Home cooks and small restaurants open quail eggs by the dozen, raw for a garnish or boiled for a salad. The shell is thin but the membrane under it is tough, so cracking the egg on a bowl crushes it and leaves fragments in the food. They need quail egg scissors: a small hand tool that takes the cap off one end of the egg cleanly, so that the contents can be poured out.

One hand works the scissors and the other holds the egg. The tool touches raw egg, is washed by hand in hot water after use and then lies loose in a drawer, where nobody should cut a finger on it. Its materials must suit food contact. It is a cheap kitchen gadget, sold in large numbers, so cost matters a great deal.

| Need | Target or limit |
|---|---|
| Eggs | Quail, 24 to 27 mm across |
| Opening left in the shell | At least 18 mm across |
| Effort at the fingers, for 15 N on the shell | At most 15 N |
| Finger spread that lets the egg in | At most 90 mm, middle to middle |
| Finger openings | At least 35 x 17 mm |
| Firm squeeze, also with the blades jammed | 50 N at the fingers, no damage |
| Size when closed | At most 160 x 70 x 10 mm |
| Mass | At most 50 g |
| Safety when closed | No point or cutting edge outside the tool's outline |
| Yearly volume | 200,000 |

---

**Holding the egg and starting the cut**

The shell fails by crushing, so the cut has to start at one small place while the rest of the egg is supported. My first thought is two blades with half-round notches that close on the egg from both sides. Even at the 18 mm minimum, a notch that fits the egg can meet it along 28 mm of edge (π x 9). That spreads the force and squeezes the shell. I choose unequal blades instead: a plate with a round hole that seats the egg, and a pointed tooth that sweeps sideways across the hole.

The hole must stop a 24 mm egg and still leave a wide opening. At 22 mm it holds the smallest egg by 1 mm a side. A 0.7 mm chamfer on the egg's side gives it a blunt corner to rest on, 0.7 mm from the cutting plane. Even if the shell tapers at 45 degrees there, the cut is 22 - 1.4 = 20.6 mm across. The sliding face stays flat up to the hole, and that square corner is the counter edge for the membrane.

**The tooth and its shield**

The tooth has two straight edges that widen the cut both ways from the point. When closed, both must have crossed the far rim, yet the point must stay over the plate. I let the point run 6 mm past the hole, which puts it 17 mm from the hole's centre. With an 85 degree point the edges pass 17 x sin 42.5° = 11.5 mm from the centre, 0.5 mm beyond the rim. A 75 degree point would pierce more easily, but its edges would pass at 10.3 mm and leave membrane uncut.

The plate's head is therefore an oval, 38 x 27 mm. It leaves 2.5 mm of rim above and below the hole (1.8 mm at the chamfer), and the point stops 2 mm inside its end. The sharp edges then lie on solid plate, inside the oval. The far end of the upper edge sets the radius of its corner. With the 0.8 mm of the blade's other corners it would lie only about 0.2 mm inside, and 0.4 mm of tolerances would bare it. It would also reach 47 mm from the pivot, while the hole ends at 34 + 11 = 45 mm. I round that corner at 1.8 mm, so the edge ends 1.2 mm sooner, 46.4 mm from the pivot and about 0.9 mm inside the oval. The bevels are 35 degrees and 2 mm wide, and face away from the plate, so they lift the cap while the flat underside slides.

**Levers**

The hole sits 34 mm from the pivot and the point 37 mm. The hole is clear at about 45 degrees of opening. Longer handles reduce the effort but spread the fingers further. With 15 N at the point and up to 6 N of pivot rub, the loop centres must be at least 64 mm from the pivot; the 90 mm spread allows about 82 mm. I put them at 68 mm. Cutting then takes 15 x 37 / 68 = 8 N plus rub, and the loops stand 79 mm apart when the egg goes in.

**Keeping the blades face to face**

If the blades part, the membrane folds between them. A plain rivet needs some end play, and the blades bear on each other about 10 mm behind the pivot. Play of 0.05 mm would let the point rise 0.05 x 47 / 10 = 0.24 mm. I put a bought curved spring washer, DIN 137 A 3.5, under the rivet's head. The lowest ones are 0.7 mm high when free and are held at 0.55 mm; at about 470 N/mm that is 70 N. Lifting the point then takes 70 x 10 / 47 = 15 N. The rub is 70 x 0.25 x (2.7 + 5) / 68 = 2 N at the loops, and the same friction holds the tool open, so I add no return spring. Taller washers rub harder; I estimate 6 N at worst.

The rivet has a 3.6 mm journal for the pointed blade's 3.7 mm hole. Its shoulder seats on the ring blade and a 2.6 mm stem passes through, so the setting force bypasses the moving blade. It still goes through the journal. A solid tail flattened to 3.8 mm would have an area of 11.3 mm² against the journal's 10.2 mm², so the journal would spread as well and use up its 0.1 mm of play. I make the tail hollow, with a 1.8 mm bore, and roll it over. I estimate 3.2 kN for that, to be set by test.

Past about 57 degrees the point leaves the oval. If an egg is then pressed in with 8 N, I estimate that the ring bends 0.16 mm towards the tooth, and the point would strike the oval's edge on its way back. A ramp 1 mm wide and 0.4 mm deep leads it onto the face.

**Plate and steel**

Both blades are 1.4 mm thick. At 1.0 mm the ring would bend 2.7 times as far, past the depth of the ramp. The material is 420 stainless steel, hardened to about 52 HRC; 304 resists rust better but can't be hardened by heat to hold an edge. At 200,000 a year I blank both in progressive dies from 1.6 mm strip and grind 0.1 mm off each face after hardening, which removes burr and bow. The egg hole is pierced small, its seat coined, and then shaved to size. The tooth is blanked blunt and its straight edges are ground last, with a run-out at the curved relief so that the wheel can leave the blade.

**Handles on a flat tang**

Loops in solid steel would be simple, but the two plastic handles weigh about 10 g, and the same volume in steel would be about 75 g. I mould ABS round each tang. A push-on handle would need a tang that tapers to its end; moulding lets mine flare from 5.5 to about 13 mm inside the neck, with two 2.5 mm holes that the plastic fills, so it can neither pull out nor turn.

The sliding face lies on the handles' middle plane. One handle shape, turned over, therefore serves both blades and the loops lie level. The handles are 7 mm thick, which leaves 2.1 mm of plastic over the nearer face of the tang. The mould parts on that plane, with 2 degrees of draft. It has one cavity for each blade, and a pin in the pivot hole places the steel. The necks carry a shallow grain, drawn as dimples.

The closing stop is a nub on each handle, 72 mm from the pivot, far enough out that a moulding error turns the blades little. The tips have 11.6 mm² of contact, so 50 N gives 4 MPa.

**Putting it together**

The handles are moulded onto the finished blades. The ring half goes down with its chamfer underneath, and the pointed half is crossed over it with the bevels up. The washer goes on crown down, then the rivet from above. The head rests in a cupped anvil while the tail is rolled over against the ring blade.

**Check against the brief**

- Eggs of 24 to 27 mm: met; the hole is 22 mm.
- Opening in the shell: met, at least 20.6 mm.
- Effort: met at about 10 N with the lowest washers (8 + 2). Not shown with the tallest: 8 plus an estimated 6 is 14 N, too close to the 15 N limit for a guess. Their rub has to be measured before release, and washers of closer height ordered if it proves higher.
- Finger spread: met, 79 mm.
- Finger openings: met, 41 x 19 mm.
- Squeeze of 50 N: to be tested. With the blades jammed, the tang's weakest section sees 50 x 45.5 / 7 = 325 MPa, which is easy for hardened steel. The roots of the ABS loops are the weak spot: I estimate peaks of 36 MPa against about 40 MPa. That leaves little to spare, so the roots must be thickened if the test whitens or cracks them.
- Closed size: met, 140 x 58.5 x 7 mm. The rivet's head stays just below the handles' faces.
- Mass: met, about 32 g.
- Safety when closed: met while the tool stays shut, but missed in the drawer. The point is 2 mm inside the oval and the far end of the upper edge about 0.9 mm, so 0.4 mm of tolerances still leaves that end 0.5 mm inside. But only the pivot's friction keeps the tool closed, and a knock in the drawer can open it. The handles need a catch before release, set by hand so that it adds nothing to the effort of a cut; its hold has to be worked out and tested, and it may cost us the single handle shape. The model doesn't have the catch yet.
- Clean cut, washing and food contact: to be tested. 420 steel should be dried after washing.
- Yearly volume: the processes suit 200,000.
- Cost: not costed; the dies, grinding, moulding and riveting must be priced before release.

Two trade-offs remain. The edges pass the far rim by only 0.5 mm, and I estimate that tolerances can use about 0.4 mm of it; a larger tooth would need a larger oval to shield it. Washer scatter is the other: 0.07 mm less compression lowers the force that lifts the point from 15 N to 8 N. Both stay open until tools at these extremes have cut cleanly; otherwise the tooth and oval must grow, or the washers be sorted by height.

design.py (build123d, millimetres) builds the pieces and their assembly, and ends with product, the parts list, where each made piece names the folder of its shop programs. Its other words: bodies: what moves as one, the first standing still; joins: how the copies of a body hold; joints: a tree, each at 0 in the pose drawn; holds_by: the pair that keeps a setting, or hand, or load; flexible: thin and springy; stops: copies that meet at the end of a range; order: each copy with the way it comes from, and how far; show: about six seconds of the product at work; stands: false if it is held, hung or bolted down; set: formed after fitting; yearly: how many are made in a year; spec: the ratings, loads, sizes and flows of such a product.

FILE: design.py
"""Quail egg scissors. Blades and handle are built about the pivot, with the sliding face on z = 0."""
from functools import cache
from math import cos, radians, sin, tan

from build123d import *


# Shank and tang, the same on both blades; a place is x, y from the pivot
blade_t = 1.4  # ground on both faces from 1.6 strip
corner_r = 0.8
heel = (-7.7, -6.2)
crotch = (2, -14.2)
shoulder = (7.3, 5.3)
spine_r = 180
relief_r = 19
tang = [(8.7, -26), (11, -33), (16.5, -41), (8, -42.5), (5, -47.5), (3, -47.5), (3, -21), (2.1, -18.5)]
anchors = [(6.5, -30), (8.5, -37.5)]  # holes that the handle's plastic fills
anchor_d = 2.5

# Ring blade, egg side up
oval_w, oval_h = 38, 27
egg_x, egg_y, egg_d = 2.5, 34, 22
seat = 0.7  # chamfer that the egg sits in
lead_in_l, lead_in_w, lead_in_h = 12, 1, 0.4  # ramp that takes the point back onto the sliding face after a wide opening
lead_in_at = -15  # degrees round the oval, where the point comes on
neck_back, neck_front = (-5.8, 22.5), (1.5, 22.5)
tail_hole = 2.6

# Pointed blade
overrun = 6  # of the point past the hole, closed
point_angle = 85  # closed, both edges lie 0.5 past the far rim
upper_edge, lower_edge = 20.5, 19
upper_r = 1.8  # rounds the upper edge's far corner, so that the edge ends 0.9 inside the oval
edge_stock = 0.5  # on the blank's tooth, ground away with the bevels
bevel_angle = 35
run_out, run_out_angle = 18, -60  # the lower bevel turns off the blade this far from the point
pivot_hole = 3.7

# Spring washer under the rivet's head, DIN 137 A 3.5: about 470 N/mm, so 70 N on the blades and 2 N of rub at the loops
washer_bore, washer_d, washer_t = 3.7, 7, 0.4
washer_free, washer_fitted = 0.7, 0.55  # heights

# Semi-tubular shoulder rivet
head_d = 7
head_h, head_rim = 1.5, 0.3
pivot_play = 0.1
journal_d = pivot_hole - pivot_play
journal_l = blade_t + washer_fitted  # head to shoulder, both formed in one die, within 0.05
tail_d, tail_h = 3.8, 0.5  # as rolled over
tail_r = 0.45
tail_bore, stem_solid = 1.8, 1.1  # the tail's hollow, and the solid length between it and the shoulder

# Handle; a row is x, y and the width of the edge's rounding there
handle_t = 7
draft = 2
gap = 2
front_y, front_angle, front_r = -18, 23, 0.5
outside = [(10.2, -12, 1.8), (10.9, -22, 1.8), (12.5, -29.5, 1.8), (16.5, -36.5, 1.8), (22.2, -43.7, 1.8),
           (26.9, -51, 2.1), (29.2, -62, 2.1), (27.7, -72.5, 2.1), (22.8, -83.3, 2.1), (16.1, -90.2, 2.3),
           (9.5, -92.5, 2.4), (3.7, -90.2, 2.4), (gap / 2, -83.5, 2.1)]
opening = [(14.3, -45.8, 5.5), (8.3, -48.6, 4.8), (6, -54.5, 2.8), (5.7, -63, 2.3), (5.5, -72, 2.2),
           (5.4, -80.5, 2.2), (6.8, -85.3, 2.4), (10.8, -87.2, 2.4), (15, -85.7, 2.3), (19.3, -81.2, 2.1),
           (23.3, -72.5, 2.1), (24.9, -64, 2.1), (23.9, -56, 2.1), (20.1, -49, 2.3)]
nub_y = -71.7  # closing stop
nub_tip, nub_root = (4.5, 3), (8.5, 5.5)  # length x thickness
grain_r, grain_depth, grain_pitch = 0.8, 0.1, 1
grain_end, smooth_band = -48, 1.5  # it runs out beside the loop, and keeps this far from the opening's rounding

wide_open = 122.9  # each blade's spine meets the other handle

point = Vector(egg_d / 2 + overrun - egg_x, egg_y)


def heading(angle):
    return Vector(1, 0).rotate(Axis.Z, angle)


def on_edge(side, length):
    """A place on the upper (1) or lower (-1) cutting edge, so far from the point."""
    return point - heading(-side * point_angle / 2) * length


# The line that the bevels rise from, drawn on past the blade at both ends
bevel_line = [on_edge(-1, run_out) + heading(run_out_angle) * 6, on_edge(-1, run_out), point, on_edge(1, upper_edge + 5)]

# The oval's tangent at the lead-in
entry = Vector(egg_x + oval_w / 2 * cos(radians(lead_in_at)), egg_y + oval_h / 2 * sin(radians(lead_in_at)))
entry_way = Vector(-oval_w * sin(radians(lead_in_at)), oval_h * cos(radians(lead_in_at))).normalized()


def blade_outline(*head):
    """Tang, shank, spine and relief, closed by the corners of the head."""
    with BuildSketch() as outline:
        with BuildLine():
            Polyline(shoulder, *tang, crotch, heel)
            RadiusArc(heel, head[0], spine_r)
            Polyline(*head)
            RadiusArc(head[-1], shoulder, -relief_r)
        make_face()
    return outline.sketch


@cache
def make_ring_blade():
    with BuildPart() as blade:
        with BuildSketch() as plate:
            add(blade_outline(neck_back, neck_front))
            with Locations((egg_x, egg_y)):
                Ellipse(oval_w / 2, oval_h / 2)
            fillet(plate.vertices().sort_by(Axis.Y)[:-1], corner_r)
            Circle(tail_hole / 2, mode=Mode.SUBTRACT)
            with Locations(anchors):
                Circle(anchor_d / 2, mode=Mode.SUBTRACT)
        extrude(amount=blade_t)
        with Locations((egg_x, egg_y, blade_t)):
            CounterSinkHole(egg_d / 2, egg_d / 2 + seat, counter_sink_angle=90)
        with BuildSketch(Plane(entry, x_dir=entry_way.rotate(Axis.Z, -90), z_dir=-entry_way)):
            Polygon((-lead_in_w, 0), (lead_in_w, 0), (lead_in_w, 2 * lead_in_h), align=None)
        extrude(amount=lead_in_l / 2, both=True, mode=Mode.SUBTRACT)
    return blade.part


def pointed_blank():
    with BuildSketch() as blank:
        add(blade_outline(*[p + (edge_stock, 0) for p in (on_edge(1, upper_edge), point, on_edge(-1, lower_edge))]))
        fillet(blank.vertices().sort_by(Axis.Y)[:-1], corner_r)
        fillet(blank.vertices().sort_by(Axis.Y)[-1], upper_r)
    return blank.sketch


def make_pointed_blade():
    with BuildPart() as blade:
        with BuildSketch():
            add(pointed_blank())
            Circle(pivot_hole / 2, mode=Mode.SUBTRACT)
            with Locations(anchors):
                Circle(anchor_d / 2, mode=Mode.SUBTRACT)
        extrude(amount=blade_t)
        for z in (0, blade_t):  # bevels
            with BuildSketch(Plane.XY.offset(z)):
                Polygon(*bevel_line[::-1], (oval_w, bevel_line[0].Y), (oval_w, bevel_line[-1].Y), align=None)
                if z:
                    offset(amount=z / tan(radians(bevel_angle)), kind=Kind.INTERSECTION)
        loft(mode=Mode.SUBTRACT)
    return blade.part


def make_rivet(pin_d=journal_d, stem_d=tail_hole, end_d=tail_d, end_h=tail_h, end_r=tail_r):
    """The hollow tail is rolled over and grips the ring blade against the shoulder; the pointed blade turns on the journal."""
    rim = (head_d / 2, journal_l + head_rim)
    with BuildPart() as rivet:
        with BuildSketch(Plane.XZ):
            with BuildLine():
                TangentArc((0, journal_l + head_h), rim, tangent=(1, 0))
                Polyline(rim, (head_d / 2, journal_l), (pin_d / 2, journal_l), (pin_d / 2, 0),
                         (stem_d / 2, 0), (stem_d / 2, -blade_t), (0, -blade_t), (0, journal_l + head_h))
            make_face()
        revolve(axis=Axis.Z)
        with BuildSketch(Plane.XY.offset(-blade_t)):
            Circle(end_d / 2)
        extrude(amount=-end_h)
        with BuildSketch(Plane.XY.offset(-stem_solid)):
            Circle(tail_bore / 2)
        extrude(amount=stem_solid - blade_t - end_h, mode=Mode.SUBTRACT)
        fillet(rivet.edges().group_by(Axis.Z)[0], end_r)
    return rivet.part


def make_spring_washer():
    """At its free height. The rim bites the rivet's head; the smooth crown slides on the pointed blade."""
    r, bow = washer_d / 2, washer_free - washer_t
    with BuildPart() as washer:
        with BuildSketch(Plane.XZ):
            with BuildLine():
                ThreePointArc((-r, bow), (0, 0), (r, bow))
                ThreePointArc((-r, washer_free), (0, washer_t), (r, washer_free))
                Line((-r, bow), (-r, washer_free))
                Line((r, bow), (r, washer_free))
            make_face()
        extrude(amount=washer_d, both=True)
        Cylinder(r, washer_d, mode=Mode.INTERSECT)
        Hole(washer_bore / 2)
    return washer.part


def contours(rows, **ends):
    """Heights and points up the rounded, drafted edge of the handle; the plastic lies to the right of the rows."""
    curve = Edge.make_spline([Vector(x, y) for x, y, _ in rows], **ends)
    inward = [curve.tangent_at(Vector(x, y)).rotate(Axis.Z, -90) for x, y, _ in rows]
    angles = [radians(a) for a in range(0, 81, 16)]
    for a in angles:
        z = handle_t / 2 * sin(a) / sin(angles[-1])
        yield z, [Vector(x, y) + way * (w * (1 - cos(a)) + z * tan(radians(draft))) for (x, y, w), way in zip(rows, inward)]


def grain(face):
    """Staggered places on the flat of the neck."""
    steps = range(int(-grain_end / grain_pitch))
    spots = [Vector((i + j % 2 / 2) * grain_pitch, -j * grain_pitch, handle_t / 2) for i in steps for j in steps]
    return [p for p in spots if face.is_inside(p) and face.outer_wire().distance_to(p) > grain_pitch / 2
            and face.inner_wires()[0].distance_to(p) > smooth_band]


@cache
def handle_body():
    ends = [heading(-87), heading(90)]
    with BuildPart() as body:
        for z, points in contours(outside, tangents=ends, scale=False):
            with BuildSketch(Plane.XY.offset(z)):
                with BuildLine():
                    Spline(points, tangents=ends, tangent_scalars=(1, 1))
                    Polyline(points[-1], (points[-1].X, points[0].Y), points[0])
                make_face()
        loft()
        for z, points in contours(opening, periodic=True):
            with BuildSketch(Plane.XY.offset(z)):
                with BuildLine():
                    Spline(points, periodic=True)
                make_face()
        loft(mode=Mode.SUBTRACT)
        front = Plane((gap / 2, front_y), z_dir=heading(front_angle - 90) - (0, 0, tan(radians(draft))))
        split(bisect_by=front)
        fillet(body.faces().filter_by(front).edges().sort_by(Axis.Z)[1:], front_r)
        with Locations(grain(body.faces().sort_by(Axis.Z)[-1])), Locations((0, 0, grain_r - grain_depth)):
            Sphere(grain_r, rotation=(0, -90, 0), mode=Mode.SUBTRACT)
        mirror(about=Plane.XY)
        for x, size in ((0, nub_tip), (gap, nub_root)):  # stop nub
            with BuildSketch(Plane.YZ.offset(x)), Locations((nub_y, 0)):
                SlotOverall(*size)
        loft()
    return body.part


def make_handle():
    """Moulded round a tang, which lies to one side of the middle: turned over, one shape serves both blades."""
    with BuildPart() as handle:
        add(handle_body())
        add(make_ring_blade(), mode=Mode.SUBTRACT)
    return handle.part


if __name__ == "__main__":
    upper = Pos(Z=handle_t / 2)
    lower = upper * Rot(Y=180)
    handle = make_handle()
    assembly = Compound(children=[
        lower * make_ring_blade(),  # Ring blade-1
        upper * make_pointed_blade(),  # Pointed blade-1
        lower * handle,  # Handle-1
        upper * handle,  # Handle-2
        upper * Pos(Z=blade_t) * make_spring_washer(),  # Spring washer-1
        upper * make_rivet(),  # Rivet-1
    ])

product = {
    "name": "Quail egg scissors",
    "yearly": 200000,
    "pieces": {
        "Ring blade": {"folder": "ring_blade", "material": "stainless steel 420", "finish": "stainless steel"},
        "Pointed blade": {"folder": "pointed_blade", "material": "stainless steel 420", "finish": "stainless steel"},
        "Handle": {"folder": "handle", "material": "ABS", "finish": "#6cb618 plastic"},
        "Rivet": {"folder": "rivet", "material": "stainless steel 304", "finish": "stainless steel", "set": True},
        "Spring washer": {"bought": "curved spring washer DIN 137 A 3.5, stainless", "material": "stainless spring steel 301",
                          "finish": "stainless steel", "flexible": True},
    },
    "bodies": {"ring half": ["Ring blade-1", "Handle-1", "Rivet-1", "Spring washer-1"], "pointed half": ["Pointed blade-1", "Handle-2"]},
    "joins": [["Handle-1", "Ring blade-1", "overmould"], ["Handle-2", "Pointed blade-1", "overmould"],
              ["Rivet-1", "Ring blade-1", "stake"]],
    "joints": [{"name": "open", "type": "hinge", "on": "ring half", "moves": "pointed half",
                "at": [0, 0, handle_t / 2], "axis": [0, 0, 1], "range": [0, wide_open],
                "holds_by": ["Spring washer-1", "Pointed blade-1"]}],
    "stops": [{"joint": "open", "at": 0, "between": ["Handle-1", "Handle-2"]},
              {"joint": "open", "at": wide_open, "between": ["Pointed blade-1", "Handle-1"]},
              {"joint": "open", "at": wide_open, "between": ["Ring blade-1", "Handle-2"]}],
    # The handles are not pushed on: each is moulded round its tang
    "order": [{"put": ["Ring blade-1"]}, {"put": ["Handle-1"], "from": [0, -1, 0], "travel": 35},
              {"group": "pointed half", "steps": [{"put": ["Pointed blade-1"]}, {"put": ["Handle-2"], "from": [0, -1, 0], "travel": 35}]},
              {"put": ["@pointed half"], "from": [0, 0, 1], "travel": 15},
              {"put": ["Spring washer-1"], "from": [0, 0, 1], "travel": 15},
              {"put": ["Rivet-1"], "from": [0, 0, 1], "travel": 15}],
    "show": [{"move": {"open": 64}, "seconds": 1.5}, {"move": {"open": 46}, "seconds": 0.8},
             {"move": {"open": 0}, "seconds": 1.2}, {"move": {"open": 48}, "seconds": 1.3},
             {"move": {"open": 0}, "seconds": 1.2}],
    "stands": False,  # held in the hand
    "spec": {"size": [58.5, 140, handle_t],
             "loads": [{"joint": "open", "newtons": 50},  # a firm squeeze
                       {"on": "Pointed blade-1", "newtons": 15, "way": [-1, 0, 0], "at": [point.X, point.Y, handle_t / 2]}]},  # the shell
}
